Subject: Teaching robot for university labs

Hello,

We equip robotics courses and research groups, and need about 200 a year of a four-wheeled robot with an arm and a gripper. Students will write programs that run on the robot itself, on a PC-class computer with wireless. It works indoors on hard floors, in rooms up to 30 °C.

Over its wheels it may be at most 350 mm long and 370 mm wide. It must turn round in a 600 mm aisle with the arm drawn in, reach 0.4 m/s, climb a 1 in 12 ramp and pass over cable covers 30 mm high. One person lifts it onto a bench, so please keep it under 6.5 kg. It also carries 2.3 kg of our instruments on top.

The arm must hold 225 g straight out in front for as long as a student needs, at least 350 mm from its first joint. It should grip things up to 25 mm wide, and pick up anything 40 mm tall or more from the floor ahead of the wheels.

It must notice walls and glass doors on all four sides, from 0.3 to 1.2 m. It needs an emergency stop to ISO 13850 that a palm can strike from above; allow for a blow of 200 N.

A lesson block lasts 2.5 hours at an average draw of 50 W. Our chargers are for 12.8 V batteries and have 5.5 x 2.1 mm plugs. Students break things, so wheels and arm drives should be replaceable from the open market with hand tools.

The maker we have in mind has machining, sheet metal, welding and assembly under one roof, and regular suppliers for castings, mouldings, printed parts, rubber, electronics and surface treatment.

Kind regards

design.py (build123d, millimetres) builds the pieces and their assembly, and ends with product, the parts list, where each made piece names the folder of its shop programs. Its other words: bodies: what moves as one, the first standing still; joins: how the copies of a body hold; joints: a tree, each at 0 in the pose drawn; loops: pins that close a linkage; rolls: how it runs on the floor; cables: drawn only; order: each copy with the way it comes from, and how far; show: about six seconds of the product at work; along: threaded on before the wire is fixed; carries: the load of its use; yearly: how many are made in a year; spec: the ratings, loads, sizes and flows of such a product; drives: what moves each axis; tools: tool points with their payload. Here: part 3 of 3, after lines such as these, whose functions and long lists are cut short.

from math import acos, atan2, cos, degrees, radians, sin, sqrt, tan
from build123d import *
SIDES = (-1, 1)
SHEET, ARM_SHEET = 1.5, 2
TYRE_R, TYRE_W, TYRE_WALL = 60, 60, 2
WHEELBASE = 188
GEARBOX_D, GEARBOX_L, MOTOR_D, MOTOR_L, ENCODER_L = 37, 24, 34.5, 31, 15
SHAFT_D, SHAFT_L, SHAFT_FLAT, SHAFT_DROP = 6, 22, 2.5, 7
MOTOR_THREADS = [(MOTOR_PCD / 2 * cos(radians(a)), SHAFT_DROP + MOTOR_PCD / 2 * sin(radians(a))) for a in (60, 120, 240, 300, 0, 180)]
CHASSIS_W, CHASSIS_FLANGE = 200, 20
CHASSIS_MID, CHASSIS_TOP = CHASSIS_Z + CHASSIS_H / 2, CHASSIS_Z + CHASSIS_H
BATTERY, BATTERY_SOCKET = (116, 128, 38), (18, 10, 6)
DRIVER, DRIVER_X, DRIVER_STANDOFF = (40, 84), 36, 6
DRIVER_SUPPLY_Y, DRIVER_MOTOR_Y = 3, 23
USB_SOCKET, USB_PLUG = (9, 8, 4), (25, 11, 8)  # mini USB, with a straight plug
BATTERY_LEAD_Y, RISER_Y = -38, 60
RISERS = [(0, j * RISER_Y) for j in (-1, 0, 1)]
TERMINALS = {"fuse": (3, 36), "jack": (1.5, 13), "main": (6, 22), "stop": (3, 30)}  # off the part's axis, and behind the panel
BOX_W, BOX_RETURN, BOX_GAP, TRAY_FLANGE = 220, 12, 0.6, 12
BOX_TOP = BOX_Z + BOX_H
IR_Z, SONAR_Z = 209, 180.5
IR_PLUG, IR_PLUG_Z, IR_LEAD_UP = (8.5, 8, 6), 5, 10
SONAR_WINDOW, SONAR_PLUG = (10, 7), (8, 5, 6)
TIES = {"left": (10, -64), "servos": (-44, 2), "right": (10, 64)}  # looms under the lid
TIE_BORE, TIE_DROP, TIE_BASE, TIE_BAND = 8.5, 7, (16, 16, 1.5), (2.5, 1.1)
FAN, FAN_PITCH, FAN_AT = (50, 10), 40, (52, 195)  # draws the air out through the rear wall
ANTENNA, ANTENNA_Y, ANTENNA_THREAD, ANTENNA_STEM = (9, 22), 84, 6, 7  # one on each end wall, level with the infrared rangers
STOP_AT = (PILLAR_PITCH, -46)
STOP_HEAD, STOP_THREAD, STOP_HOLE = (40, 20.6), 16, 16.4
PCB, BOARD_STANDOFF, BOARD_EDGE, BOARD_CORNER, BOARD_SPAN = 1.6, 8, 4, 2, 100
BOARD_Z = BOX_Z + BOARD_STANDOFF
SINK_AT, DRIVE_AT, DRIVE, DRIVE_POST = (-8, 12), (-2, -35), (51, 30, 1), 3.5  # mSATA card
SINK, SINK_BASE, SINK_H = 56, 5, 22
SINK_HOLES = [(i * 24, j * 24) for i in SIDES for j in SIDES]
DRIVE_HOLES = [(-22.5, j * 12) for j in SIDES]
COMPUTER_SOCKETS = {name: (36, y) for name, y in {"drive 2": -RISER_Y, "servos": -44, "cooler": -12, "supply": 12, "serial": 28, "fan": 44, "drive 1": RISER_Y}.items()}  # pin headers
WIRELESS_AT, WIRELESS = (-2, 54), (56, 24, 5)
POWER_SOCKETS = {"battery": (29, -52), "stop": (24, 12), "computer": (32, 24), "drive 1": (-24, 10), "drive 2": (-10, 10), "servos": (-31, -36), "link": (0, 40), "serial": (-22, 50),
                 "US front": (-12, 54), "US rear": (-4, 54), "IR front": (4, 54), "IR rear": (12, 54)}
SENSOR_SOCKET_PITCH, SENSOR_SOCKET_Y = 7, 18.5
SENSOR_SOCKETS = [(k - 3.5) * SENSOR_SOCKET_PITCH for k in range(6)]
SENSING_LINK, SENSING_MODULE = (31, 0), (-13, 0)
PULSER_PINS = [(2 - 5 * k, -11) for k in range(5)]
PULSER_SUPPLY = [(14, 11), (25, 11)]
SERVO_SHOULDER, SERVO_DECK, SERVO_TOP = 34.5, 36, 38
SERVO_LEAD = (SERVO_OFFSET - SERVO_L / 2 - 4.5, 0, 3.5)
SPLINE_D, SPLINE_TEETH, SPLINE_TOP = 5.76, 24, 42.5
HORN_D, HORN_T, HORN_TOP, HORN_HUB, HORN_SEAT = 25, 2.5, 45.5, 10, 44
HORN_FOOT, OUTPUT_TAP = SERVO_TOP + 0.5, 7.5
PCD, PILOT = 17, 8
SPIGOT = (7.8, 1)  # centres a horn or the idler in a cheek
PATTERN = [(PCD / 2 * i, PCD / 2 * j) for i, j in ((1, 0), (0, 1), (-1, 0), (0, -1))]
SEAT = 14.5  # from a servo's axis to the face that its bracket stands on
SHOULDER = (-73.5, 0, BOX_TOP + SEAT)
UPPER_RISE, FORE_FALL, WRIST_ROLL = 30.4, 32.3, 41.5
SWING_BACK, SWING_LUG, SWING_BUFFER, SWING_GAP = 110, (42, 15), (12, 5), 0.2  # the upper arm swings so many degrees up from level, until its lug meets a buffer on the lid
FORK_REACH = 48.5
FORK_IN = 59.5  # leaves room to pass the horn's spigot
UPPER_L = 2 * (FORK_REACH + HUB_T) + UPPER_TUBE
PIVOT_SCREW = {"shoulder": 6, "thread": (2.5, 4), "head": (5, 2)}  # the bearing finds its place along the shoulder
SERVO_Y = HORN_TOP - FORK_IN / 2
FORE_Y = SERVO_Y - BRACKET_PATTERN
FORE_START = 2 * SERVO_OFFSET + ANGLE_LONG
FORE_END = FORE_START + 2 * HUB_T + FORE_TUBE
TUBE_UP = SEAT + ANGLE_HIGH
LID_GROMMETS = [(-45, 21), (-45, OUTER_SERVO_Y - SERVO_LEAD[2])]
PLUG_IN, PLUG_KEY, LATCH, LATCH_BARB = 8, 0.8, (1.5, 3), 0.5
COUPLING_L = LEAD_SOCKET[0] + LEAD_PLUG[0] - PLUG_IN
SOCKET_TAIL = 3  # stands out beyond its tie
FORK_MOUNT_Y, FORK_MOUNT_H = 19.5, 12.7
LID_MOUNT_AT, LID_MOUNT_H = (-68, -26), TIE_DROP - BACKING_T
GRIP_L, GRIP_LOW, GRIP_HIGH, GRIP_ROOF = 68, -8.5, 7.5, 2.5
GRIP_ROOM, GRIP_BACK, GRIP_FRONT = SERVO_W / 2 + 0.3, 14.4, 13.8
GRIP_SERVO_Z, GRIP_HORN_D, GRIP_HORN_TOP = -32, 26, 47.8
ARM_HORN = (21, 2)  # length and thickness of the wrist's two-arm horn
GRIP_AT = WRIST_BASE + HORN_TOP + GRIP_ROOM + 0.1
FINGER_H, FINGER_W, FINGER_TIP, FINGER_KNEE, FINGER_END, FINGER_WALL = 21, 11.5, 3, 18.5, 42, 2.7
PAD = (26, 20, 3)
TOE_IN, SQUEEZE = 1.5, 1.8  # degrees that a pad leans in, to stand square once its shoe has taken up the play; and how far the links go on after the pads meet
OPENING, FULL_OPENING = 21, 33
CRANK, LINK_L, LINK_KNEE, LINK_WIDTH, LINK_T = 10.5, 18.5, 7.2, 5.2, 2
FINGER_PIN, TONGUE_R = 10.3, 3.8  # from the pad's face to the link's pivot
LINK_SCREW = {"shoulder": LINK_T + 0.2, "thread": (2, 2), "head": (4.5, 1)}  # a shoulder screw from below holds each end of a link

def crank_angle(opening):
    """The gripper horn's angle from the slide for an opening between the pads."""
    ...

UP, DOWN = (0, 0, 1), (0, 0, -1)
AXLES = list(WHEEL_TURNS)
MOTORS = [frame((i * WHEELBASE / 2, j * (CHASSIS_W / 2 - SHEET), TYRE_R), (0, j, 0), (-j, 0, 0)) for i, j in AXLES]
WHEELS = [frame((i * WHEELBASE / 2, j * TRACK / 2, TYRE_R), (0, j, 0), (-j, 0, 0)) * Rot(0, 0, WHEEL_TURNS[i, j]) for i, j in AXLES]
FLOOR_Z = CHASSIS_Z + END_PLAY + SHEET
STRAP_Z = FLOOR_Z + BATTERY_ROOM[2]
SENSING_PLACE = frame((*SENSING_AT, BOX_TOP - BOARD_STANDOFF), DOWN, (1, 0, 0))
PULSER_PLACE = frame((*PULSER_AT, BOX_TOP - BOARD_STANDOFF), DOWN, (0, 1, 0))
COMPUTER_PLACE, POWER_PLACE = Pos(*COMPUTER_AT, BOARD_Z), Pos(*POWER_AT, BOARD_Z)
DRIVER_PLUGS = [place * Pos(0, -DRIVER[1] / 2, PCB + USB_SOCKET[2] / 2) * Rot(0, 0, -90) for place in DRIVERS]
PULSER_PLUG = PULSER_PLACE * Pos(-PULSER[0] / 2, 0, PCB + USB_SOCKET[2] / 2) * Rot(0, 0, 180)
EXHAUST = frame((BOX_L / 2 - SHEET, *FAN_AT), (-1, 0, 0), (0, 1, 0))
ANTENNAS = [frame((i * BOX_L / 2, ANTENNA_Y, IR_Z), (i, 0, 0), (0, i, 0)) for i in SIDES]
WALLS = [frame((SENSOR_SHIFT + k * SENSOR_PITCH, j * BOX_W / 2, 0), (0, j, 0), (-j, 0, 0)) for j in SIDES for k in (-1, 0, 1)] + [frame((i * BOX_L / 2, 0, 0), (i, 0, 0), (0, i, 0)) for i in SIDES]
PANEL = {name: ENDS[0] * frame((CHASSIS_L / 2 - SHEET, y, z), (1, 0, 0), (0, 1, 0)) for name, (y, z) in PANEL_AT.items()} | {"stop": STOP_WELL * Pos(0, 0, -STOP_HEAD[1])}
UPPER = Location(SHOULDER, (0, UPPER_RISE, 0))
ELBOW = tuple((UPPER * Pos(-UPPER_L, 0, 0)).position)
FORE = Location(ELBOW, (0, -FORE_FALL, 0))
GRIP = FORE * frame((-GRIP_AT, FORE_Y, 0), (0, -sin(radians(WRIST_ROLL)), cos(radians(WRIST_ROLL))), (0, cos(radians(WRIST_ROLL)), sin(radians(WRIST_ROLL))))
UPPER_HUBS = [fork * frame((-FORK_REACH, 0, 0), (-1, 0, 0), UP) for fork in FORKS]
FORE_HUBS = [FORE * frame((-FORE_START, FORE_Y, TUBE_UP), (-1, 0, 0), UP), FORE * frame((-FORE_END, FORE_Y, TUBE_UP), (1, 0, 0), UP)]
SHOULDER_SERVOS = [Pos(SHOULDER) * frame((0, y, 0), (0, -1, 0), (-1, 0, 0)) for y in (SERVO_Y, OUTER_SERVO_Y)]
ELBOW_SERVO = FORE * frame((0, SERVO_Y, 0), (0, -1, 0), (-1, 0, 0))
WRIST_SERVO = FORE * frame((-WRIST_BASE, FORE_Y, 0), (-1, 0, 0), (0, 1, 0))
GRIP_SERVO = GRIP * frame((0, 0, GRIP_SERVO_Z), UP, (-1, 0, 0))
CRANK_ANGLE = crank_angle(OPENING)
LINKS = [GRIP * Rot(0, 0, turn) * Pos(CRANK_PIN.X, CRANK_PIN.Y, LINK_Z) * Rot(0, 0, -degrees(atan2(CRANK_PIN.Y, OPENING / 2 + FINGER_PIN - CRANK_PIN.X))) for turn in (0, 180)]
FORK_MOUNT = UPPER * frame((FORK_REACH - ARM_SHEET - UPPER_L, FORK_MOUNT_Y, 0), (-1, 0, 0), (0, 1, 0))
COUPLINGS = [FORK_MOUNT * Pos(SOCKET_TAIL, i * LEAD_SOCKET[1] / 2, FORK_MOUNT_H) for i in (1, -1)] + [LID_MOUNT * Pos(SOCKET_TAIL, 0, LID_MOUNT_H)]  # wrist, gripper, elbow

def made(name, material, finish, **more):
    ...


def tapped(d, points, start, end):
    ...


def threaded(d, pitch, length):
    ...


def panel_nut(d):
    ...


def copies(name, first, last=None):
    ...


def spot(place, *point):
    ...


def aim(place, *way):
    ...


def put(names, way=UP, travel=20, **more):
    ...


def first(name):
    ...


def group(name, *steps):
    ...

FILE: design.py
def along(place, sign=1):
    return aim(place, 0, 0, sign)


WORLD = Location()
AL_SHEET, AL_BAR = "aluminium 5052-H32", "aluminium 6061-T6"
BRIGHT, BLACK, CREAM = "aluminium", "#32322f anodised", "#eee2d0 paint"
STRONG_STALL = 3
STRONG = f"digital standard servo 6 V {STRONG_STALL} N m stall 2.5 A, metal gears 280:1, two ball bearings, potentiometer, programmable centre and end points, 330 mm lead"
LIGHT = "standard servo 6 V 0.36 N m stall 0.8 A, resin gears, one ball bearing, potentiometer, 400 mm lead"
GEARMOTOR = "gear motor 37 mm 12 V 50:1 72 rpm, 1.5 N m and 2 A at stall, with quadrature encoder"
WHEEL = "model-truck wheel 120 x 60 for a 12 mm hexagon, tyre and foam insert ready glued"
RANGER = "infrared ranger GP2Y0A02, 20 to 150 cm 5 V 33 mA with three-pin plug"
SONAR = "ultrasonic ranger 42 kHz 5 V 3 mA, one pin for trigger and echo"
MOTOR_CONTROLLER = "USB motor controller 9 to 28 V, two 5 A bridges with current limit and stall cut-out, two encoder inputs, command timeout, with its USB lead"
SERVO_CONTROLLER = "USB servo controller, two 6 V banks of 5 A, current sensing on each channel, command timeout, with its USB lead"
OUTPUT_THREAD = tapped(2.5, [(0, 0)], SPLINE_TOP, SPLINE_TOP - OUTPUT_TAP)
# Metal threads are set with removable locking compound, which is not listed as a join
STANDARD = {
    "ISO7045 M2x4": ["Cheek screw", "Web screw", "Drive screw", "Wrist screw"], "ISO7045 M2x5": ["Idler screw"], "ISO7045 M2x6": ["Angle screw", "Swing screw"],
    "ISO7045 M2x8": ["Flange screw", "Outer horn screw"], "ISO7045 M3x5": ["Controller screw", "Board screw", "Heat sink screw"],
    "ISO7045 M3x10": ["Servo screw"], "ISO7380 M2.5x5": ["Infrared screw"], "ISO7380 M2.5x6": ["Ultrasonic screw"],
    "ISO7380 M2.5x8": ["Wrist horn screw"], "ISO7380 M2.5x10": ["Gripper horn screw"], "ISO7380 M3x8": ["Shoulder screw"], "ISO7380 M4x8": ["Post screw", "Pillar screw", "Cover screw", "Cargo screw"],
    "ISO7380 M4x12": ["Wheel screw", "Front cover screw"], "ISO4026 M1.6x2": ["Cross screw"], "ISO4026 M3x4": ["Hub set screw"], "ISO4026 M4x16": ["Post stud"],
    "ISO4032 M2": ["Outer horn nut", "Angle nut"], "ISO4032 M3": ["Strap nut", "Servo nut", "Fan nut", "Well nut"], "ISO4035 M6x0.75": ["Antenna nut"], "ISO4035 M8x1": ["Socket nut"], "ISO7089 M4": ["Wheel washer"],
    "CLINCH M2.5": ["Ranger nut", "Pivot nut"], "CLINCH M3": ["Corner nut", "Plate nut", "Shoulder nut"], "CLINCH M4": ["Post nut", "Cargo nut"], "STUD M3x8": ["Strap stud", "Well stud"], "STUD M3x16": ["Fan stud"],
    "STANDOFF M3x6": ["Controller standoff"], "STANDOFF M3x8": ["Board standoff"], "BEARING 623": ["Idler bearing outer", "Idler bearing inner"],
}
PIECES = {
    **made("Wheel hub", AL_BAR, BRIGHT), **made("Chassis side", AL_SHEET, BLACK), **made("Chassis front", AL_SHEET, BLACK), **made("Chassis rear", AL_SHEET, BLACK),
    **made("Battery pad", "foam", "grey foam"), **made("Chassis deck", AL_SHEET, BLACK),
    **made("Chassis floor", AL_SHEET, BLACK), **made("Battery strap", AL_SHEET, BRIGHT), **made("Post", AL_BAR, BRIGHT), **made("Pillar", AL_BAR, BRIGHT),
    **made("Front pillar", AL_BAR, BRIGHT), **made("Box tray", AL_SHEET, CREAM), **made("Box cover", AL_SHEET, CREAM), **made("Backing plate", AL_SHEET, BRIGHT),
    **made("Power board", "FR4", "green plastic"), **made("Sensor board", "FR4", "green plastic"), **made("Shoulder bracket", AL_SHEET, BRIGHT),
    **made("Servo bracket", AL_SHEET, BRIGHT), **made("Fork", AL_SHEET, BRIGHT), **made("Swing stop", AL_SHEET, BRIGHT), **made("Angle bracket", AL_SHEET, BRIGHT), **made("Upper hub", AL_BAR, BRIGHT),
    **made("Forearm hub", AL_BAR, BRIGHT), **made("Upper tube", AL_BAR, BRIGHT), **made("Forearm tube", AL_BAR, BRIGHT), **made("Idler disc", AL_BAR, BRIGHT),
    **made("Gripper body", "PA12", "black plastic"), **made("Right finger", "PA12", "black plastic"), **made("Left finger", "PA12", "black plastic"),
    **made("Finger pad", "rubber NR", "#f2f2ea rubber"), **made("Gripper link", AL_SHEET, BLACK), **made("Stop well", "PA12", "yellow plastic"),
    **{name: {"bought": size, "finish": "zinc steel"} for size, names in STANDARD.items() for name in names},
    **{name: {"bought": "ISO7380 M3x6", "finish": "blackened steel"} for name in ("Corner screw", "Plate screw", "Motor screw")},
    **{name: {"bought": size, "finish": "blackened steel"} for name, size in (("Horn screw", "ISO7380 M2.5x6"), ("Gripper servo screw", "TAPPING 2.9x9.5"))},
    **{name: {"bought": "low-head shoulder screw 3 x 2.2, M2", "material": "steel", "finish": "blackened steel", "grams": 0.27, "threads": threaded(2, 0.4, LINK_SCREW["thread"][1])} for name in ("Crank pin", "Finger screw")},
    "Pivot screw": {"bought": "shoulder screw 3 x 6, M2.5", "material": "steel", "finish": "zinc steel", "grams": 0.75, "threads": threaded(2.5, 0.45, PIVOT_SCREW["thread"][1])},
    "Tyre": {"bought": WHEEL, "material": "rubber NR", "finish": "#3c3c38 rubber", "grams": 118},
    "Tyre insert": {"bought": WHEEL, "material": "foam", "finish": "grey foam", "grams": 41},
    "Rim": {"bought": WHEEL, "material": "PA6", "finish": "black plastic", "grams": 33},
    "Wheel cap": {"bought": "domed push-in cap for a 14 mm hole", "material": "TPE", "finish": "black plastic", "grams": 0.7},
    "Gearmotor": {"bought": GEARMOTOR, "material": "steel", "finish": "zinc steel", "grams": 195, "threads": tapped(3, MOTOR_THREADS, 0, -5.5)},
    "Gearmotor shaft": {"bought": GEARMOTOR, "material": "steel", "finish": "steel", "grams": 6.4},
    "Strong servo": {"bought": STRONG, "material": "PA6", "finish": "black plastic", "grams": 59.5},
    "Strong servo output": {"bought": STRONG, "material": "brass", "finish": "brass", "grams": 2.5, "threads": OUTPUT_THREAD},
    "Light servo": {"bought": LIGHT, "material": "PA6", "finish": "black plastic", "grams": 42},
    "Light servo output": {"bought": LIGHT, "material": "PA6", "finish": "black plastic", "grams": 0.4, "threads": OUTPUT_THREAD},
    "Round horn": {"bought": "aluminium servo horn 25 mm, 24 teeth", "material": "aluminium", "finish": BRIGHT, "grams": 3.6, "threads": tapped(2, PATTERN, HORN_TOP, HORN_TOP - HORN_T)},
    "Wrist horn": {"bought": "aluminium two-arm servo horn 21 mm, 24 teeth", "material": "aluminium", "finish": BLACK, "grams": 1.7, "threads": tapped(2, PATTERN[::2], HORN_TOP, HORN_TOP - ARM_HORN[1])},
    "Gripper horn": {"bought": "aluminium servo horn 26 mm, 24 teeth", "material": "aluminium", "finish": BLACK, "grams": 4.5,
                     "threads": tapped(2, [(i * CRANK, 0) for i in SIDES], GRIP_HORN_TOP - HORN_T, GRIP_HORN_TOP)},
    "Servo sleeve": {"bought": "brass servo eyelet 3.1 x 4", "material": "brass", "finish": "brass", "grams": 0.1},
    "Battery": {"bought": "LiFePO4 battery 12.8 V 10 Ah 20 A with protection board, thermistor and a separate one-way 3 A charging port", "material": "PVC", "finish": "blue plastic", "grams": 1150},
    "Motor controller": {"bought": MOTOR_CONTROLLER, "material": "FR4", "finish": "green plastic", "grams": 48},
    "Motor controller plug": {"bought": MOTOR_CONTROLLER, "material": "PVC", "finish": "grey plastic", "grams": 3},
    "Computer": {"bought": "3.5 inch single-board computer 9 to 24 V 15 W with wireless card, two fan headers and logic-level serial port", "material": "FR4", "finish": "green plastic", "grams": 150,
                 "threads": tapped(2, [(DRIVE_AT[0] + x, DRIVE_AT[1] + y) for x, y in DRIVE_HOLES], PCB + DRIVE_POST, PCB)},
    "Computer heat sink": {"bought": "processor cooler 56 x 56 x 32, 1.5 K/W: finned heat sink with fan 12 V 1 W", "material": "aluminium", "finish": BRIGHT, "grams": 95, "threads": tapped(3, SINK_HOLES, 0, SINK_BASE - 0.5)},
    "Computer drive": {"bought": "mSATA solid-state card 64 GB", "material": "FR4", "finish": "black plastic", "grams": 6},
    "Fan": {"bought": "fan 50 x 50 x 10, 12 V 1 W, 17 m3/h", "material": "PBT-GF30", "finish": "black plastic", "grams": 17},
    "Antenna": {"bought": "stub antenna 2.4 GHz with M6 bulkhead and coaxial pigtail", "material": "ABS", "finish": "black plastic", "grams": 4, "threads": threaded(ANTENNA_THREAD, 0.75, ANTENNA_STEM)},
    "Servo controller": {"bought": SERVO_CONTROLLER, "material": "FR4", "finish": "green plastic", "grams": 28},
    "Servo controller plug": {"bought": SERVO_CONTROLLER, "material": "PVC", "finish": "grey plastic", "grams": 3},
    "Infrared ranger": {"bought": RANGER, "material": "ABS", "finish": "black plastic", "grams": 4.8},
    "Infrared plug": {"bought": RANGER, "material": "PA6", "finish": "white plastic", "grams": 0.4},
    "Ultrasonic board": {"bought": SONAR, "material": "FR4", "finish": "#6ee673 plastic", "grams": 2.3},
    "Ultrasonic transducer": {"bought": SONAR, "material": "ABS", "finish": "black plastic", "grams": 2},
    "Ultrasonic cone": {"bought": SONAR, "material": "aluminium", "finish": BRIGHT, "grams": 0.1},
    "Main switch": {"bought": "rocker switch 20 A 14 V DC for a 30 x 11 cut-out", "material": "PA6", "finish": "black plastic", "grams": 8},
    "Stop switch": {"bought": "emergency stop switch 16 mm with 40 mm mushroom, latching, twist to release, break contact 3 A 30 V DC", "material": "PA6", "finish": "red plastic", "grams": 20,
                    "threads": threaded(STOP_THREAD, 1, 10)},
    "Stop switch nut": panel_nut(STOP_THREAD),
    "Charging socket": {"bought": "JACK 5.5x2.1"},
    "Fuse holder": {"bought": "panel fuse holder 6.3 x 32, 20 A, with 15 A fuse", "material": "bakelite", "finish": "black plastic", "grams": 10, "threads": threaded(12, 1, 10)},
    "Fuse holder nut": panel_nut(12),
    "Riser grommet": {"bought": "slit rubber grommet 12 mm bore for a 16 mm hole", "material": "rubber", "finish": "black rubber", "grams": 0.5},
    "Lid grommet": {"bought": "slit rubber grommet 9 mm bore for a 12 mm hole", "material": "rubber", "finish": "black rubber", "grams": 0.4},
    "Lead grommet": {"bought": "slit rubber grommet 2.5 mm bore for a 4 mm hole", "material": "rubber", "finish": "black rubber", "grams": 0.06},
    "Cable bush": {"bought": "slit rubber sleeve grommet 6.5 mm bore for an 8.4 mm hole, barbed", "material": "rubber", "finish": "black rubber", "grams": 0.45},
    "Tie mount": {"bought": "self-adhesive tie mount 16 x 16 with cable tie", "material": "PA6", "finish": "white plastic", "grams": 0.5},
    "Fork socket mount": {"bought": "self-adhesive stand-off tie mount 16 x 16 with cable tie", "material": "PA6", "finish": "white plastic", "grams": 0.9},
    "Lid socket mount": {"bought": "self-adhesive tie mount 16 x 16 with cable tie, for one connector", "material": "PA6", "finish": "white plastic", "grams": 0.6},
    "Lead socket": {"bought": "latching three-pin socket 2.54 mm, 3 A, on its extension lead", "material": "PA6", "finish": "black plastic", "grams": 1},
    "Swing buffer": {"bought": "self-adhesive rubber buffer 12 x 5", "material": "rubber", "finish": "black rubber", "grams": 0.7},
    "Cargo strap": {"bought": "hook-and-loop strap 20 x 400 in two halves, each with an M4 eyelet", "material": "PA6", "finish": "black plastic", "grams": 10},
    "Lead plug": {"bought": "keyed three-pin plug 2.54 mm, 3 A, crimped on its lead", "material": "PA6", "finish": "black plastic", "grams": 0.4},
}

WHEEL_NAMES = ["front left wheel", "rear left wheel", "front right wheel", "rear right wheel"]
BODIES = {
    "frame": ["Chassis side-1"],
    **{name: [f"{piece}-{k}" for piece in ("Gearmotor shaft", "Wheel hub", "Hub set screw", "Rim", "Tyre insert", "Tyre", "Wheel washer", "Wheel screw", "Wheel cap")]
       for k, name in enumerate(WHEEL_NAMES, 1)},
    "upper arm": [*copies("Fork", 1, 2), *copies("Upper hub", 1, 2), "Upper tube-1", *copies("Cable bush", 1, 2), *copies("Web screw", 1, 8), *copies("Cross screw", 1, 4),
                  *copies("Strong servo output", 1, 3), *copies("Round horn", 1, 3),
                  *copies("Horn screw", 1, 3), *copies("Cheek screw", 1, 4), "Swing stop-1", *copies("Swing screw", 1, 4), *copies("Outer horn screw", 1, 4), *copies("Outer horn nut", 1, 4), "Idler disc-1", "Idler bearing outer-1", *copies("Idler screw", 1, 4),
                  "Fork socket mount-1", *copies("Lead socket", 1, 2), *copies("Lead plug", 1, 2)],
    "forearm": [*copies("Servo bracket", 1, 2), *copies("Angle bracket", 1, 2), *copies("Angle screw", 1, 8), *copies("Angle nut", 1, 8), *copies("Forearm hub", 1, 2),
                *copies("Flange screw", 1, 8), "Forearm tube-1", *copies("Cable bush", 3, 4), *copies("Cross screw", 5, 8),
                "Strong servo-3", "Light servo-1", *copies("Servo screw", 9, 16), *copies("Servo nut", 9, 16), "Idler bearing inner-1", "Pivot screw-1", "Pivot nut-1"],
    "gripper": ["Gripper body-1", "Wrist horn-1", *copies("Wrist screw", 1, 2), "Light servo output-1", "Wrist horn screw-1", "Light servo-2", *copies("Gripper servo screw", 1, 2)],
    "crank": ["Gripper horn-1", "Light servo output-2", "Gripper horn screw-1", *copies("Crank pin", 1, 2)],
    "right link": ["Gripper link-1", "Finger screw-1"], "left link": ["Gripper link-2", "Finger screw-2"],
    "right finger": ["Right finger-1", "Finger pad-1"], "left finger": ["Left finger-1", "Finger pad-2"],
}

# Self-clinching nuts, studs and standoffs, by the sheet that they are pressed into
PRESSED = {
    "Chassis side-1": ["Post nut-3"], "Chassis side-2": ["Post nut-4"],
    "Chassis front-1": [*copies("Post nut", 1, 2), *copies("Corner nut", 1, 4), *copies("Plate nut", 1, 2), *copies("Plate nut", 5, 6)],
    "Chassis rear-1": [*copies("Post nut", 5, 6), *copies("Corner nut", 5, 8), *copies("Plate nut", 3, 4), *copies("Plate nut", 7, 8)],
    "Chassis floor-1": copies("Strap stud", 1, 4), "Battery strap-1": copies("Controller standoff", 1, 8),
    "Box tray-1": copies("Board standoff", 1, 10) + copies("Ranger nut", 25, 32) + copies("Fan stud", 1, 4),
    "Box cover-1": copies("Board standoff", 11, 18) + copies("Ranger nut", 1, 24) + copies("Well stud", 1, 4) + copies("Cargo nut", 1, 4),
    "Shoulder bracket-1": copies("Shoulder nut", 1, 4), "Shoulder bracket-2": copies("Shoulder nut", 5, 8), "Servo bracket-1": ["Pivot nut-1"],
}

JOINS = [
    *[[part, sheet, "press"] for sheet, parts in PRESSED.items() for part in parts],
    *[[f"Tyre-{k}", f"Rim-{k}", "glue"] for k in range(1, 5)], *[[f"Wheel cap-{k}", f"Rim-{k}", "press"] for k in range(1, 5)],
    *[[f"Riser grommet-{k}", sheet, "snap"] for k, sheet in enumerate(["Chassis deck-1"] * 3 + ["Box tray-1"] * 3, 1)],
    *[[grommet, "Box cover-1", "snap"] for grommet in copies("Lid grommet", 1, 2)], *[[mount, "Box cover-1", "glue"] for mount in copies("Tie mount", 1, 3)],
    *[[f"{link} hub-{k}", f"{link} tube-1", "glue"] for link in ("Upper", "Forearm") for k in (1, 2)], ["Battery pad-1", "Battery strap-1", "glue"],
    *[[f"Lead grommet-{k}", sheet, "snap"] for k, sheet in enumerate(["Box cover-1"] * 6 + ["Box tray-1"] * 2, 1)],
    *[[f"Cable bush-{k}", hub, "snap"] for k, hub in enumerate(copies("Upper hub", 1, 2) + copies("Forearm hub", 1, 2), 1)],
    ["Swing buffer-1", "Box cover-1", "glue"], ["Fork socket mount-1", "Fork-2", "glue"], ["Lid socket mount-1", "Backing plate-1", "glue"],
    *[[f"Lead socket-{k}", f"{place} socket mount-1", "tie"] for k, place in enumerate(("Fork", "Fork", "Lid"), 1)], *[[f"Lead plug-{k}", f"Lead socket-{k}", "snap"] for k in (1, 2, 3)],
    ["Main switch-1", "Chassis front-1", "snap"], ["Idler bearing outer-1", "Idler disc-1", "press"],
    ["Finger pad-1", "Right finger-1", "glue"], ["Finger pad-2", "Left finger-1", "glue"],
]

ELBOW_BEND = UPPER_RISE + FORE_FALL
GRIP_OPEN, GRIP_SHUT = crank_angle(FULL_OPENING) - CRANK_ANGLE, crank_angle(-SQUEEZE) - CRANK_ANGLE
FINGER_RANGE = [-(OPENING + SQUEEZE) / 2, (FULL_OPENING - OPENING) / 2]
JOINTS = [
    *[{"name": name, "type": "hinge", "on": "frame", "moves": name, "at": spot(place, 0, 0, 0), "axis": [0, -1, 0]} for name, place in zip(WHEEL_NAMES, MOTORS)],
    # The shoulder's swing ends at its buffer, and the other servos have their whole half turn; the controller keeps the arm off box and floor, since not every pair of angles is free
    {"name": "shoulder", "type": "hinge", "on": "frame", "moves": "upper arm", "at": SHOULDER, "axis": [0, 1, 0], "range": [-UPPER_RISE, SWING_BACK - UPPER_RISE]},
    {"name": "elbow", "type": "hinge", "on": "upper arm", "moves": "forearm", "at": ELBOW, "axis": [0, 1, 0], "range": [ELBOW_BEND - 135, ELBOW_BEND + 45]},
    {"name": "wrist", "type": "hinge", "on": "forearm", "moves": "gripper", "at": spot(WRIST_SERVO, 0, 0, SERVO_TOP), "axis": along(WRIST_SERVO), "range": [WRIST_ROLL - 90, WRIST_ROLL + 90]},
    {"name": "grip", "type": "hinge", "on": "gripper", "moves": "crank", "at": spot(GRIP, 0, 0, GRIP_HIGH), "axis": along(GRIP), "range": [GRIP_OPEN, GRIP_SHUT]},
    *[{"name": f"{hand} link", "type": "hinge", "on": "crank", "moves": f"{hand} link", "at": spot(place, 0, 0, 1), "axis": along(GRIP)} for hand, place in zip(("right", "left"), LINKS)],
    *[{"name": f"{hand} finger", "type": "slide", "on": "gripper", "moves": f"{hand} finger", "at": spot(GRIP, i * (OPENING / 2 + FINGER_PIN), GRIP_FRONT, 0), "axis": aim(GRIP, i, 0, 0), "range": FINGER_RANGE}
      for hand, i in (("right", 1), ("left", -1))],
]


def fit_servo(k, place, opening, *case):
    """A servo drops between its bracket's tabs and is bolted through its ears."""
    screws = 4 * k - 3, 4 * k
    sleeves = [put(copies("Servo sleeve", *screws), along(place), 8)] if k <= len(SHOULDER_SERVOS) else []
    return [put(list(case), opening, 30), *sleeves, put(copies("Servo screw", *screws), along(place)), put(copies("Servo nut", *screws), along(place, -1), 40)]


def fit_angle(k):
    """An angle bracket is bolted on before the servo covers its nuts."""
    screws = 4 * k - 3, 4 * k
    return [put(f"Angle bracket-{k}", along(FORE)), put(copies("Angle screw", *screws), along(FORE)), put(copies("Angle nut", *screws), along(FORE, -1), 8)]


def clock_tube(hubs, first_hub):
    """Two cross screws clock a tube on each hub while its bond cures."""
    return [put(f"Cross screw-{2 * k - (i < 0)}", aim(place, i, 0, 0), 8) for k, place in enumerate(hubs, first_hub) for i in SIDES]


def line_hubs(hubs, first_hub):
    """The leads are drawn through the cured tube, plug first and toward the shoulder; then a slit bush goes round them into each bore. It pulls out again for service."""
    return [put(f"Cable bush-{k}", along(place, -1), 18) for k, place in enumerate(hubs, first_hub)]


def couple(k):
    """An extension lead's socket is tied to its mount, and the servo's plug is pushed in until it latches."""
    way = aim(COUPLINGS[k - 1], -1, 0, 0)
    return [put(f"Lead socket-{k}", way, 7), put(f"Lead plug-{k}", way, PLUG_IN + 2)]


def into_fork(name, way):
    """A servo comes in beside its place, and then sideways, so that its horn's spigot enters the cheek."""
    return {"put": [name], "path": [[0, SPIGOT[1] + 0.25, 0], [50 * v for v in way]]}


def fit_rangers(k):
    out = along(WALLS[k - 1])
    return [put(copies("Ranger nut", 4 * k - 3, 4 * k), along(WALLS[k - 1], -1), 3), put(f"Lead grommet-{k}", out, 8),
            put([f"Infrared ranger-{k}", f"Infrared plug-{k}"], out), put([f"Ultrasonic board-{k}", f"Ultrasonic transducer-{k}", f"Ultrasonic cone-{k}"], out),
            put(copies("Infrared screw", 2 * k - 1, 2 * k) + copies("Ultrasonic screw", 2 * k - 1, 2 * k), out)]


LEFT, RIGHT, FRONT, REAR = (0, -1, 0), (0, 1, 0), (-1, 0, 0), (1, 0, 0)
FIT_NOSE = [put(["Fuse holder-1", "Charging socket-1"], FRONT, 40), put(["Fuse holder nut-1", "Socket nut-1"], REAR, 38), put("Main switch-1", FRONT, 30)]
# The cables go in with their plugs on as each part of the rover is closed, each before its slit grommet or bush, and have no steps of their own
ORDER = [
    *[group(f"side {n}", first(f"Chassis side-{n}"), put(f"Post nut-{n + 2}", DOWN, 6),
            *[put([f"Gearmotor-{k}", f"Gearmotor shaft-{k}"], inward, 45) for k in (2 * n - 1, 2 * n)], put(copies("Motor screw", 8 * n - 7, 8 * n), outward))
      for n, inward, outward in ((1, RIGHT, LEFT), (2, LEFT, RIGHT))],
    *[group(f"end {n}", first(sheet), put(PRESSED[sheet][2:6], inward, 6), put(PRESSED[sheet][6:8], UP, 6), put(PRESSED[sheet][:2] + PRESSED[sheet][8:], DOWN, 6), *more)
      for n, sheet, inward, more in ((1, "Chassis front-1", REAR, FIT_NOSE), (2, "Chassis rear-1", FRONT, []))],
    first("@side 1"), put("@end 1", RIGHT, 80), put("@end 2", RIGHT, 80), put("@side 2", RIGHT, 80),
    put(copies("Corner screw", 1, 4), FRONT), put(copies("Corner screw", 5, 8), REAR),
    *[step for k in range(1, 7) for step in (group(f"post {k}", first(f"Post-{k}"), put(f"Post stud-{k}", DOWN)), put(f"@post {k}"))],
    group("strap", first("Battery strap-1"), put(PRESSED["Battery strap-1"], DOWN, 10), put("Battery pad-1", DOWN, 10),
          *[put([f"Motor controller-{k}", f"Motor controller plug-{k}"]) for k in (1, 2)], put(copies("Controller screw", 1, 8))),
    group("floor", first("Chassis floor-1"), put(PRESSED["Chassis floor-1"], DOWN, 12), put("Battery-1"), put("@strap", UP, 45), put(copies("Strap nut", 1, 4), UP, 10)),
    put("@floor", DOWN, 70), put(copies("Plate screw", 1, 4), DOWN),
    put("Chassis deck-1", UP, 55), put(copies("Plate screw", 5, 8)), put(copies("Riser grommet", 1, 3), UP, 8),
    *[step for k, place in enumerate(WHEELS, 1) for step in (
        put(f"Wheel hub-{k}", along(place)), put(f"Hub set screw-{k}", aim(place, 0, 1, 0), 8),
        put([f"Tyre-{k}", f"Tyre insert-{k}", f"Rim-{k}"], along(place), 45),
        put(f"Wheel washer-{k}", along(place), 25), put(f"Wheel screw-{k}", along(place), 35), put(f"Wheel cap-{k}", along(place), 25))],
    group("computer", first("Computer-1"), put("Computer heat sink-1"), put(copies("Heat sink screw", 1, 4), DOWN), put("Computer drive-1"), put(copies("Drive screw", 1, 2))),
    group("tray", first("Box tray-1"), put(copies("Board standoff", 1, 10), DOWN, 12), put(copies("Fan stud", 1, 4), REAR), put(copies("Riser grommet", 4, 6), DOWN, 8), *fit_rangers(7), *fit_rangers(8),
          *[step for k, place in enumerate(ANTENNAS, 1) for step in (put(f"Antenna-{k}", along(place)), put(f"Antenna nut-{k}", along(place, -1), 10))], put("Fan-1", FRONT), put(copies("Fan nut", 1, 4), FRONT, 10),
          put(copies("Front pillar", 1, 2) + copies("Pillar", 1, 4)), put(copies("Pillar screw", 1, 6), DOWN),
          put("@computer", UP, 85), put("Power board-1", UP, 85), put(copies("Board screw", 1, 10))),
    put("@tray"), put(copies("Post screw", 1, 6)),

    group("elbow end", first("Servo bracket-1"), put("Pivot nut-1", RIGHT, 6), *fit_angle(1), *fit_servo(3, ELBOW_SERVO, along(FORE, -1), "Strong servo-3", "Strong servo output-3"),
          put("Round horn-3", LEFT, 10), put("Horn screw-3", LEFT),
          put("Forearm hub-1", along(FORE_HUBS[0])), put(copies("Flange screw", 1, 4), along(FORE_HUBS[0]))),
    group("gripper", first("Gripper body-1"), {"put": ["Wrist horn-1"], "path": [[8 * v for v in aim(GRIP, 0, 1, 0)], [20 * v for v in along(GRIP, -1)]]}, put(copies("Wrist screw", 1, 2), aim(GRIP, 0, -1, 0)),
          # The rail, its groove and the four shoulder screws are greased with PTFE grease here, before the fingers go on
          *[step for k, hand, i in ((1, "Right", 1), (2, "Left", -1)) for step in (put(f"{hand} finger-1", aim(GRIP, i, 0, 0), 30), put(f"Finger pad-{k}", aim(GRIP, -i, 0, 0), 8))],
          group("crank", first("Gripper horn-1"), put(copies("Gripper link", 1, 2), along(GRIP, -1), 10), put(copies("Crank pin", 1, 2), along(GRIP, -1), 12)),
          put("@crank", along(GRIP), 12), put(copies("Finger screw", 1, 2), along(GRIP, -1), 25)),
    group("wrist end", first("Servo bracket-2"), *fit_angle(2), *fit_servo(4, WRIST_SERVO, along(FORE, -1), "Light servo-1", "Light servo output-1"),
          put("Forearm hub-2", along(FORE_HUBS[1])), put(copies("Flange screw", 5, 8), along(FORE_HUBS[1])),
          put("@gripper", along(WRIST_SERVO)), put("Wrist horn screw-1", along(WRIST_SERVO), 65),
          put(["Light servo-2", "Light servo output-2"], along(GRIP, -1), 25), put(copies("Gripper servo screw", 1, 2), along(GRIP, -1), 15), put("Gripper horn screw-1", along(GRIP))),
    group("forearm", first("@elbow end"), put("Forearm tube-1", along(FORE_HUBS[0])), put("@wrist end", along(FORE_HUBS[0])), *clock_tube(FORE_HUBS, 3), *line_hubs(FORE_HUBS, 3)),
    *[group(f"fork {k}", first(f"Fork-{k}"), put(f"Upper hub-{k}", along(place)), put(copies("Web screw", 4 * k - 3, 4 * k), along(place, -1))) for k, place in enumerate(UPPER_HUBS, 1)],
    *[group(f"shoulder {k}", first(f"Shoulder bracket-{k}"), put(PRESSED[f"Shoulder bracket-{k}"], UP, 6), *fit_servo(k, place, UP, f"Strong servo-{k}", f"Strong servo output-{k}"),
            *([put("Round horn-1", LEFT, 10), put("Horn screw-1", LEFT)] if k == 1 else [])) for k, place in enumerate(SHOULDER_SERVOS, 1)],
    group("arm", first("@fork 1"), put("Upper tube-1", along(UPPER_HUBS[0])), put("@fork 2", along(UPPER_HUBS[0])), *clock_tube(UPPER_HUBS, 1),
          group("idler", first("Idler disc-1"), put(["Idler bearing outer-1", "Idler bearing inner-1"], LEFT, 8)), put("@idler", LEFT, 10), put(copies("Idler screw", 1, 4), RIGHT),
          into_fork("@forearm", along(UPPER_HUBS[0])), put(copies("Cheek screw", 1, 4), LEFT), put("Pivot screw-1", RIGHT),
          *line_hubs(UPPER_HUBS, 1), {"put": ["Fork socket mount-1"], "path": [[2 * v for v in along(FORK_MOUNT)], [25 * v for v in along(UPPER)]]}, *couple(1), *couple(2),
          put("Round horn-2", RIGHT), put(copies("Outer horn screw", 1, 4), RIGHT), put(copies("Outer horn nut", 1, 4), LEFT, 8), put("@shoulder 2", RIGHT), put("Horn screw-2", LEFT, 80),
          into_fork("@shoulder 1", DOWN), put("Swing stop-1", LEFT), put(copies("Swing screw", 1, 4), LEFT)),
    group("stop", first("Stop well-1"), put("Stop switch-1", UP, 55), put("Stop switch nut-1", DOWN, 32)),
    group("cover", first("Box cover-1"), put(copies("Board standoff", 11, 18) + copies("Well stud", 1, 4), UP, 12), put(copies("Cargo nut", 1, 4), DOWN, 6), put("Backing plate-1", DOWN, 90), *[step for k in range(1, 7) for step in fit_rangers(k)],
          put("@stop", DOWN, 90), put(copies("Well nut", 1, 4), DOWN, 10), put(copies("Tie mount", 1, 3), DOWN), put("Swing buffer-1", UP, 8),
          put("@arm", UP, 40), put(copies("Shoulder screw", 1, 4), DOWN), put(copies("Shoulder screw", 5, 8), DOWN), put(copies("Lid grommet", 1, 2), UP, 8),
          put("Lid socket mount-1", DOWN), *couple(3),
          put("Sensor board-1", DOWN, 85), put(["Servo controller-1", "Servo controller plug-1"], DOWN, 85), put(copies("Board screw", 11, 18), DOWN)),
    put("@cover", UP, 95), put(copies("Front cover screw", 1, 2) + copies("Cover screw", 1, 4)),
    put("Cargo strap-1"), put(copies("Cargo screw", 1, 2)),
]


def on(body, place, *points):
    return [(body, (place * Pos(*point)).position) for point in points]


def fixed(*points):
    return on("frame", WORLD, *points)


def cable(d, finish, path):
    """A cable along straight runs between (body, corner) pairs, bent round each corner at a little over three diameters."""
    ways = [(b - a).normalized() for (_, a), (_, b) in zip(path, path[1:])]
    stops = [(*path[0], ways[0])]
    for (body, corner), before, after in zip(path[1:], ways, ways[1:]):
        reach = max(3.2 * d * tan(radians(before.get_angle(after)) / 2), 1)
        stops += [(body, corner - before * reach, before), (body, corner + after * reach, after)]
    stops.append((*path[-1], ways[-1]))
    return {"d": d, "finish": finish, "through": [[body, [round(v, 2) for v in point], [round(v, 4) for v in way]] for body, point, way in stops]}


def ribbon(*runs):
    """A servo's flat lead of three cores. A run is the direction across the cores, and its corners; the lead twists from run to run."""
    path = [corner for _, run in runs for corner in run]
    ways = [(b - a).normalized() for (_, a), (_, b) in zip(path, path[1:])]
    turns, offsets = zip(ways[:1] + ways, ways + ways[-1:]), []
    for across, run in runs:
        across = Vector(across)
        for _, (before, after) in zip(run, turns):
            mitre = before + after
            offsets.append(across - before * across.dot(mitre) / before.dot(mitre))
            across -= mitre * 2 * across.dot(mitre) / mitre.dot(mitre)
    return [cable(CORE, finish, [(body, point + offset * k * CORE) for (body, point), offset in zip(path, offsets)]) for k, finish in enumerate((DARK, RED, WHITE), -1)]


def socket(place, at, high=1):
    return tuple((place * Pos(*at, PCB + high)).position)


def drop(end, level):
    """The last two corners of a cable that comes from a level, down or up, onto a socket."""
    return fixed((*end[:2], level), end)


def arch(start, end, level, *between):
    return drop(start, level)[::-1] + fixed(*[(x, y, level) for x, y in between]) + drop(end, level)


def terminal(name, side, reach):
    """The first two corners of a wire that leaves a part on the chassis's nose, or the stop button."""
    offset, depth = TERMINALS[name]
    return on("frame", PANEL[name], (side * offset, 0, -depth), (side * offset, 0, -depth - reach))


def power(name, dx=0, dy=0):
    return socket(POWER_PLACE, (POWER_SOCKETS[name][0] + dx, POWER_SOCKETS[name][1] + dy))


def computer(name):
    return socket(COMPUTER_PLACE, COMPUTER_SOCKETS[name], 9)


def riser(lane, z):
    """A place in the left riser."""
    return (LANES[lane][0], LANES[lane][1] - RISER_Y, z)


def drive_supply(n, i, level):
    """From the power board, down the middle riser, to the front (-1) or rear (1) motor controller's screw terminal."""
    y = i * DRIVER_SUPPLY_Y
    return arch(power(f"drive {n}"), (0, y, DRIVER_Z), level) + fixed((i * (DRIVER_X - DRIVER[0] / 2), y, DRIVER_Z))


def drive_usb(n, foot):
    """From a motor controller's plug, round to the foot of a riser, and up to the computer."""
    start = on("frame", DRIVER_PLUGS[n - 1], (USB_PLUG[0], 0, 0), (USB_PLUG[0] + 14, 0, 0))
    _, y, z = start[1][1]
    return start + fixed((foot[0], y, z)) + arch((*foot[:2], z), computer(f"drive {n}"), 190)


def motor_lead(i, j, shift):
    """A loop over the motor lets the floor come down, with battery and controllers, before anything is unplugged."""
    x, y, z = WHEELBASE / 2 + shift, CHASSIS_W / 2 - SHEET - GEARBOX_L - MOTOR_L - ENCODER_L / 2 + 5, TYRE_R + SHAFT_DROP + MOTOR_D / 2 + 4
    edge, row = DRIVER_X + DRIVER[0] / 2, DRIVER_MOTOR_Y + 2 * shift
    turn, back = 73 + shift, edge + 12 - shift
    return fixed(*[(i * a, j * b, c) for a, b, c in ((x, y, z), (x, turn, z), (back, turn, z), (back, row, DRIVER_Z), (edge, row, DRIVER_Z))])


def up_riser(name, side, reach, lane, end, level):
    """From a switch, along under the deck, and up the left riser to the power board."""
    start, foot = terminal(name, side, reach), riser(lane, UNDER_DECK)
    x, y, _ = start[1][1]
    return start + fixed((x, y, UNDER_DECK), (x, foot[1], UNDER_DECK)) + arch(foot, end, level)


def stop_lead(side):
    """From the stop button to the power board, by a slack loop behind the board."""
    start = terminal("stop", side, 6.4 - side)
    _, y, z = start[1][1]
    end = power("stop", dx=1.27 * side)
    return start + fixed((92, y, z), (92, -90, z), (106, -90, z), (106, -20, z), (end[0], -20, z)) + drop(end, z)


def from_battery(start, reach, name, side):
    """From a socket on the battery, forward over the strap, and down in front of it to a part on the nose."""
    end = terminal(name, side, reach)[::-1]
    x, y, _ = end[0][1]
    return arch(start, (x, y, UNDER_DECK - 20), UNDER_DECK, (x + 15, start[1]))[:-1] + end


def ranger_start(wall, infrared, depth):
    """A ranger's lead comes in through the wall."""
    level, plug = (IR_Z + IR_LEAD_UP, IR_PLUG_Z) if infrared else (SONAR_Z, -SONAR_PLUG[2])
    return on("frame", wall, (0, level, plug), (0, level, -depth))


def side_ranger_lead(k, infrared):
    """Along the wall, in through a tie, and under the stop button's well up into the sensor board; all of it stays with the cover."""
    j, lane, row = (-1 if k < 3 else 1), (k % 3 - 1) * LEAD_PITCH, (1 if infrared else -1) * LEAD_PITCH / 2
    x, y = TIES["left" if k < 3 else "right"]
    depth = (11 if infrared else 14) + (LEAD_PITCH, 0, 8)[k % 3]  # the front leads pass outside their pillar, the rear ones inside theirs
    level, tie, low = IR_Z + IR_LEAD_UP - (0 if infrared else 4), BOX_TOP - SHEET - TIE_DROP + row, LOOM_Z + 1.5 + row
    start = ranger_start(WALLS[k], infrared, depth) + ([] if infrared else on("frame", WALLS[k], (0, level, -depth)))
    end = socket(SENSING_PLACE, (SENSOR_SOCKETS[2 * (k % 3) + (j > 0)], -SENSOR_SOCKET_Y if infrared else SENSOR_SOCKET_Y))
    along_wall = [(j * (BOX_W / 2 - depth), level)] if lane else []
    inward = [(y + j * 9, tie), (y - j * (10 + row), tie), (y - j * (28 + row + 2 * lane), low)]
    return start + fixed(*[(x + lane, *corner) for corner in along_wall + inward]) + drop(end, low)


def end_ranger_lead(k, infrared, depth, level, *between):
    """The end walls belong to the tray, so their rangers plug into the power board."""
    name = f"{'IR' if infrared else 'US'} {('front', 'rear')[k]}"
    return ranger_start(WALLS[6 + k], infrared, depth) + fixed(*[(x, y, level) for x, y in between]) + drop(power(name), level)


def pigtail(k, *between):
    """From an antenna to the wireless card."""
    card = socket(COMPUTER_PLACE, (WIRELESS_AT[0] + 40 * k - 20, WIRELESS_AT[1] + 8), WIRELESS[2])
    return on("frame", ANTENNAS[k], (0, 0, -ANTENNA_STEM), (0, 0, -22)) + fixed(*[(x, y, 184) for x, y in between]) + drop(card, 184)


def into_lid(k):
    """Lead k goes down through a grommet in the lid; under it the leads lie flat on one another."""
    (x, y), layer = LID_GROMMETS[k == 0], (k - 2) * LAYER
    y += (layer - LAYER / 2) * (k > 0)
    return fixed((x, y, SHOULDER[2]), (x, y, LAYER_Z - layer))


def to_header(k, x):
    """Along under the lid at x, down, and back to the servo controller's header k."""
    y, layer, end = TIES["servos"][1], (k - 2) * LAYER, socket(PULSER_PLACE, PULSER_PINS[k], 14)
    turn, low = y - 46 + layer, LOOM_Z + layer
    return fixed((x, turn, LAYER_Z - layer), (x, turn, low), (x, y - 36, low), (end[0], y - 20, low)) + drop(end, low)


def through_lid(k):
    """Through the lid and a tie to the servo controller."""
    start, (x, y) = into_lid(k), TIES["servos"]
    z = start[1][1].Z
    return start + ([] if k else fixed((x + 5, LID_GROMMETS[0][1], z), (x, y + 5, z))) + to_header(k, x)


def down_upper_arm(k, x):
    """From x behind the elbow's axis through the upper tube, and in a bow under the shoulder's axis, behind the inner servo."""
    side = (k - 3) * LAYER
    turn, gap = -LEAD_TURN - side, LID_GROMMETS[0][1] + side + LAYER / 2
    return on("upper arm", UPPER, (x - UPPER_L, side, 0), (turn, side, 0), (turn, gap, 0), (0, gap, -9))


def elbow_run():
    """The run of the elbow servo's own lead: a slack loop across the fork, upper tube and lid, and aside into its plug."""
    lid = into_lid(2)
    x, y, z = lid[1][1]
    plug = fixed((x, y - 8.5, z)) + on("frame", COUPLINGS[2], (-COUPLING_L - 4, 0, 0), (-COUPLING_L, 0, 0))
    return along(UPPER), on("upper arm", UPPER, *[(x - UPPER_L, LOOP_Y, 0) for x in LOOP]) + down_upper_arm(2, LOOP[1]) + lid + plug


def down_forearm(k):
    """The run through the forearm's tube, down its angle bracket, and past the elbow's axis in the gap under the horn."""
    side = (k - 3.5) * LAYER
    x, y = LEAD_OFF - FORE_START + side, FORE_Y + side
    corners = [(-FORE_END - LEAD_OFF, y, TUBE_UP), (x, y, TUBE_UP), (x, HORN_GAP, TUBE_UP), (x, HORN_GAP, SEAT - 1 + side), (side - PCD / 2, HORN_GAP, SEAT - 1 + side), (side - PCD / 2, HORN_GAP, side - 5)]
    return along(FORE), on("forearm", FORE, *corners) + on("upper arm", UPPER, (PCD - UPPER_L, HORN_GAP, side - 4))


def to_fork_plug(k):
    """The run from the gap under the horn into the wrist's (3) or the gripper's (4) plug."""
    return along(UPPER), on("upper arm", COUPLINGS[k - 3], (HORN_GAP - FORK_MOUNT_Y - SOCKET_TAIL, 0, 0), (-COUPLING_L, 0, 0))


def fork_extension(k):
    """From a socket in the elbow's fork, round beside its mount's post, along the web, and through upper tube and lid."""
    x = FORK_REACH - ARM_SHEET - WEB_GAP + (k - 4) * LAYER
    back = x - (FORK_REACH - ARM_SHEET - FORK_MOUNT_H)
    return along(UPPER), on("upper arm", COUPLINGS[k - 3], (0, 0, 0), (4.2, 0, 0), (4.2, 0, -back), (-8, 0, -back)) + on("upper arm", UPPER, (x - UPPER_L, 7.5, 0)) + down_upper_arm(k, x) + through_lid(k)


def servo_lead(body, place, points, onward=()):
    """The run that leaves a servo's case."""
    return aim(place, 0, 1, 0), on(body, place, SERVO_LEAD, *[(SERVO_LEAD[0] - reach, y, z) for reach, y, z in points]) + list(onward)


DRIVER_Z = STRAP_Z + DRIVER_STANDOFF + PCB + 4.5
UNDER_DECK, LOOP_Z, LOOM_Z = CHASSIS_TOP - 7, 198, 206  # LOOP_Z: the slack loops that let the cover rise 150 before they are unplugged
LANES = {"plus": (-1.6, 1.9), "minus": (1.6, 1.9), "usb": (-1.5, -1.6)}
CORE, LAYER, LEAD_D, LEAD_PITCH = 1.3, 1.35, 2.4, 2.6  # a servo lead's cores and its layers in a bundle; a ranger's round lead
LEAD_TURN, LEAD_OFF, LEAD_OUT = 37, 9.5, 12  # where the leads turn: into a tube, from the shoulder's axis and from an angle bracket; and out of a servo
LOOP, LOOP_Y = (28.5, 39.5), -18.5  # the two runs of the elbow lead's slack loop, from the elbow's axis, and where it turns
HORN_GAP, WEB_GAP = 6 - FORK_IN / 2, 2.8  # where leads pass under the elbow's horn, and over the screws in the fork's web
LAYER_Z = BOX_TOP - SHEET - TIE_DROP
WRIST_GAP = GRIP_BACK + 3  # from the gripper's middle to its lead, behind its back
RED, DARK, GREY, WHITE = "red rubber", "black rubber", "grey rubber", "white rubber"
BATTERY_TOP = FLOOR_Z + BATTERY[2] + BATTERY_SOCKET[2]

# Rails (no two of them take the same plug):
#   VBAT   12.8 V, 14 A with everything stalled: battery, 15 A fuse in a 20 A holder, 20 A main switch, power board J1 (XT30, with a clamp diode), in 1.5 mm2 wire
#   DRIVE  12.8 V, 13 A at stall: VBAT through the 16 A relay K1. Its coil (35 mA) lies in series with the latching stop button (J2, KK) and with Q1, which the sensor
#          board's D4 switches on. D5 reads the button; after a stop D4 stays low until the computer arms the rover again, so releasing the button starts nothing
#   SERVO1 6 V, 5 A and SERVO2 6 V, 5 A: step-down converters on DRIVE, to the servo controller's two banks (J6, Mini-Fit)
#   LOGIC  12.8 V, 3 A: VBAT through a resettable fuse, to the computer (J5, XH). U4 measures it, and at 12 V the computer parks the arm and shuts down.
#          The sensor board reads U4's open-drain data on D12, and clocks it push-pull from D13, the pin that the module's lamp loads
#   +5V    5 V, 1 A: converter on LOGIC, to the end rangers and, by the twelve-core link (J8), to the sensor board
#   the charging socket goes to the battery's own one-way port, so its pin is dead without a charger
# Loads:
#   four gear motors, 2 A each: front and rear motor controller on DRIVE (J3, J4, VH, a 5 A resettable fuse each), a two-core motor lead and a four-core encoder lead each
#   shoulder servos, 2.5 A each: servo controller headers 1 and 2 on SERVO1; matched at centre and both ends, and trimmed in use until their currents are equal
#   elbow 2.5 A, wrist and gripper 0.8 A: headers 3 to 5 on SERVO2, by stock extension leads with latching sockets; the gripper stops closing at its rated current.
#          The elbow's own lead plugs into its 150 mm extension under the lid; those of wrist and gripper are cut to length and plug into 450 mm ones in the elbow's fork
#   side rangers: sensor board A0 to A5 (infrared) and D6 to D11 (ultrasonic); end rangers: power board J10 to J13, then A6, A7, D2 and D3; a three-core lead each
#   the cooler's fan and the box's fan, 12 V 0.1 A each: the computer's two fan headers
#   the computer reaches the three controllers by USB, the sensor board by its serial port (J7 and the link), and its operator by two antennas or its network port
CABLES = [
    cable(2.6, RED, from_battery((-2.5, BATTERY_LEAD_Y, BATTERY_TOP), 9, "fuse", 1)),
    cable(2.6, RED, terminal("fuse", -1, 9) + terminal("main", 1, 23)[::-1]),
    cable(2.6, RED, up_riser("main", -1, 12, "plus", power("battery", dy=2.5), 191)),
    cable(2.6, DARK, drop((2.5, BATTERY_LEAD_Y, BATTERY_TOP), UNDER_DECK - 3)[::-1] + arch(riser("minus", UNDER_DECK - 3), power("battery", dy=-2.5), 187)),
    cable(2.8, DARK, from_battery((0, -BATTERY_LEAD_Y, BATTERY_TOP), 32, "jack", 0)),
    cable(3, DARK, arch(power("computer"), computer("supply"), 184)),
    cable(LEAD_D, GREY, arch(power("serial"), computer("serial"), 184)),
    *[cable(3.6, RED, drive_supply(n, i, 184 + 4 * n)) for n, i in enumerate(SIDES, 1)],
    cable(3, GREY, drive_usb(1, RISERS[2])),
    cable(3, GREY, drive_usb(2, riser("usb", 0))),
    *[cable(d, finish, motor_lead(i, j, shift)) for i, j in AXLES for d, finish, shift in ((2.8, RED, 2.5), (2.4, GREY, -2.5))],
    cable(1.6, DARK, on("frame", EXHAUST, (0, FAN[0] / 2 - 0.5, FAN[1]), (0, FAN[0] / 2 - 0.5, FAN[1] + 12)) + drop(computer("fan"), 177)),
    cable(1.6, DARK, on("frame", COMPUTER_PLACE * Pos(*SINK_AT, PCB + SINK_H), (FAN[0] / 2, 4 - FAN[0] / 2, FAN[1] / 2)) + drop(computer("cooler"), BOARD_Z + PCB + SINK_H + FAN[1] / 2)),
    cable(1.2, GREY, pigtail(0, (-93, 70))),
    cable(1.2, GREY, pigtail(1, (93, 70), (-20, 70))),
    cable(LEAD_D, DARK, end_ranger_lead(0, False, 14, SONAR_Z, (-101, 50), (10, 50))),
    cable(LEAD_D, DARK, end_ranger_lead(0, True, 12, 186, (-103, 53), (10, 53))),
    cable(LEAD_D, DARK, end_ranger_lead(1, False, 15, SONAR_Z)),
    cable(LEAD_D, DARK, end_ranger_lead(1, True, 11, 186, (104, 8))),
    *[cable(LEAD_D, DARK, side_ranger_lead(k, infrared)) for infrared in (True, False) for k in range(6)],
    # Only stop button, servo supply, link and USB join the cover to the tray
    *[cable(1.6, RED, stop_lead(side)) for side in SIDES],
    *[cable(3.6, RED, arch(power("servos", dy=2.75 * i), socket(PULSER_PLACE, at, 10), LOOP_Z + 2 + 2 * i, (40, -24), (96, -24), (96, 0), (20, 0))) for i, at in zip(SIDES, PULSER_SUPPLY[::-1])],
    cable(4.5, GREY, arch(power("link"), socket(SENSING_PLACE, SENSING_LINK), LOOP_Z, (14, 26), (14, 74), (93, 74))),
    cable(3, GREY, on("frame", PULSER_PLUG, (USB_PLUG[0], 0, 0), (USB_PLUG[0] + 13, 0, 0)) + fixed((-96, -68, LOOP_Z), (-96, -44, LOOP_Z)) + drop(computer("servos"), LOOP_Z)),
    *ribbon(servo_lead("frame", SHOULDER_SERVOS[1], [], through_lid(0))),
    *ribbon(servo_lead("frame", SHOULDER_SERVOS[0], [(5, 0, SERVO_LEAD[2])], through_lid(1))),
    *ribbon(servo_lead("forearm", ELBOW_SERVO, [(LEAD_OUT, 0, SERVO_LEAD[2]), (LEAD_OUT, 13, SERVO_LEAD[2])], on("upper arm", UPPER, (LOOP[0] - UPPER_L, SERVO_Y - SERVO_LEAD[2], 0))), elbow_run()),
    *ribbon(servo_lead("forearm", WRIST_SERVO, [(LEAD_OUT, 0, SERVO_LEAD[2]), (LEAD_OUT, -TUBE_UP, 6.5)]), down_forearm(3), to_fork_plug(3)),
    *ribbon(servo_lead("gripper", GRIP_SERVO, [(8, 0, SERVO_LEAD[2]), (8, WRIST_GAP, SERVO_LEAD[2])],
                       on("forearm", FORE, *[(x, FORE_Y + y, z) for x, y, z in ((WRIST_GAP - GRIP_AT, 46, 3), (WRIST_GAP - GRIP_AT, 46, SEAT + 6), (WRIST_GAP - GRIP_AT, 16, SEAT + 6),
                                                                                (-FORE_END - LEAD_OFF, 16, SEAT + 6), (-FORE_END - LEAD_OFF, 16, TUBE_UP))])), down_forearm(4), to_fork_plug(4)),
    # The extension leads: elbow, wrist and gripper
    *ribbon((REAR, on("frame", COUPLINGS[2], (0, 0, 0)) + to_header(2, LID_MOUNT_AT[0]))),
    *ribbon(fork_extension(3)),
    *ribbon(fork_extension(4)),
]

product = {
    "name": "Four-wheeled rover with arm",
    "yearly": 200,
    "pieces": PIECES,
    "bodies": BODIES,
    "joins": JOINS,
    "joints": JOINTS,
    "loops": [{"between": [f"{hand} link", f"{hand} finger"], "at": spot(place, LINK_L, 0, -1), "axis": along(GRIP)} for hand, place in zip(("right", "left"), LINKS)],
    "rolls": {"along": [-1, 0, 0], "wheels": [[name, f"Tyre-{k}"] for k, name in enumerate(WHEEL_NAMES, 1)]},
    "drives": [
        *[{"joint": name, "by": [f"Gearmotor-{k}", f"Gearmotor shaft-{k}"], "rated": 0.5, "peak": 1.5, "speed": 432} for k, name in enumerate(WHEEL_NAMES, 1)],
        # A servo's rating is a third of its stall torque, which it holds for good. Two servos share the shoulder, one on each cheek;
        # the first is named for both
        {"joint": "shoulder", "by": ["Strong servo-1", "Strong servo output-1"], "rated": 2 * STRONG_STALL / 3, "peak": 2 * STRONG_STALL, "speed": 300},
        {"joint": "elbow", "by": ["Strong servo-3", "Strong servo output-3"], "rated": STRONG_STALL / 3, "peak": STRONG_STALL, "speed": 300},
        *[{"joint": joint, "by": [f"Light servo-{k}", f"Light servo output-{k}"], "rated": 0.12, "peak": 0.36, "speed": 400} for k, joint in enumerate(("wrist", "grip"), 1)],
    ],
    "tools": [{"on": "Gripper body-1", "at": spot(GRIP, 0, FINGER_END - PAD[0] / 2, 0), "payload_kg": 0.225}],
    "cables": CABLES,
    "order": ORDER,
    "carries": [{"on": ["Box cover-1"], "newtons": 23}],
    "show": [
        {"move": {"roll": 250, "shoulder": 0, "elbow": 0, "wrist": WRIST_ROLL, "grip": GRIP_OPEN}, "seconds": 1.5},
        {"move": {"roll": 250, "shoulder": 2 - UPPER_RISE, "elbow": -15, "wrist": WRIST_ROLL, "grip": GRIP_OPEN}, "seconds": 1.2},
        {"move": {"roll": 250, "shoulder": 2 - UPPER_RISE, "elbow": -15, "wrist": WRIST_ROLL, "grip": GRIP_SHUT - 15}, "seconds": 0.6},
        {"move": {"roll": 250, "shoulder": 70, "elbow": 25, "wrist": WRIST_ROLL - 90, "grip": GRIP_SHUT - 15}, "seconds": 1.5},
        {"move": {"roll": 0, "shoulder": 0, "elbow": 0, "wrist": 0, "grip": 0}, "seconds": 1.5},
    ],
    "spec": {"size": [584, 330, 358], "grams": 5500, "volts": 12.8, "watts": 50, "run_hours": 2.5,
             "loads": [{"on": "Stop switch-1", "newtons": 200, "way": [0, 0, -1], "at": [*STOP_AT, BOX_TOP]}]},  # a blow of the palm
}
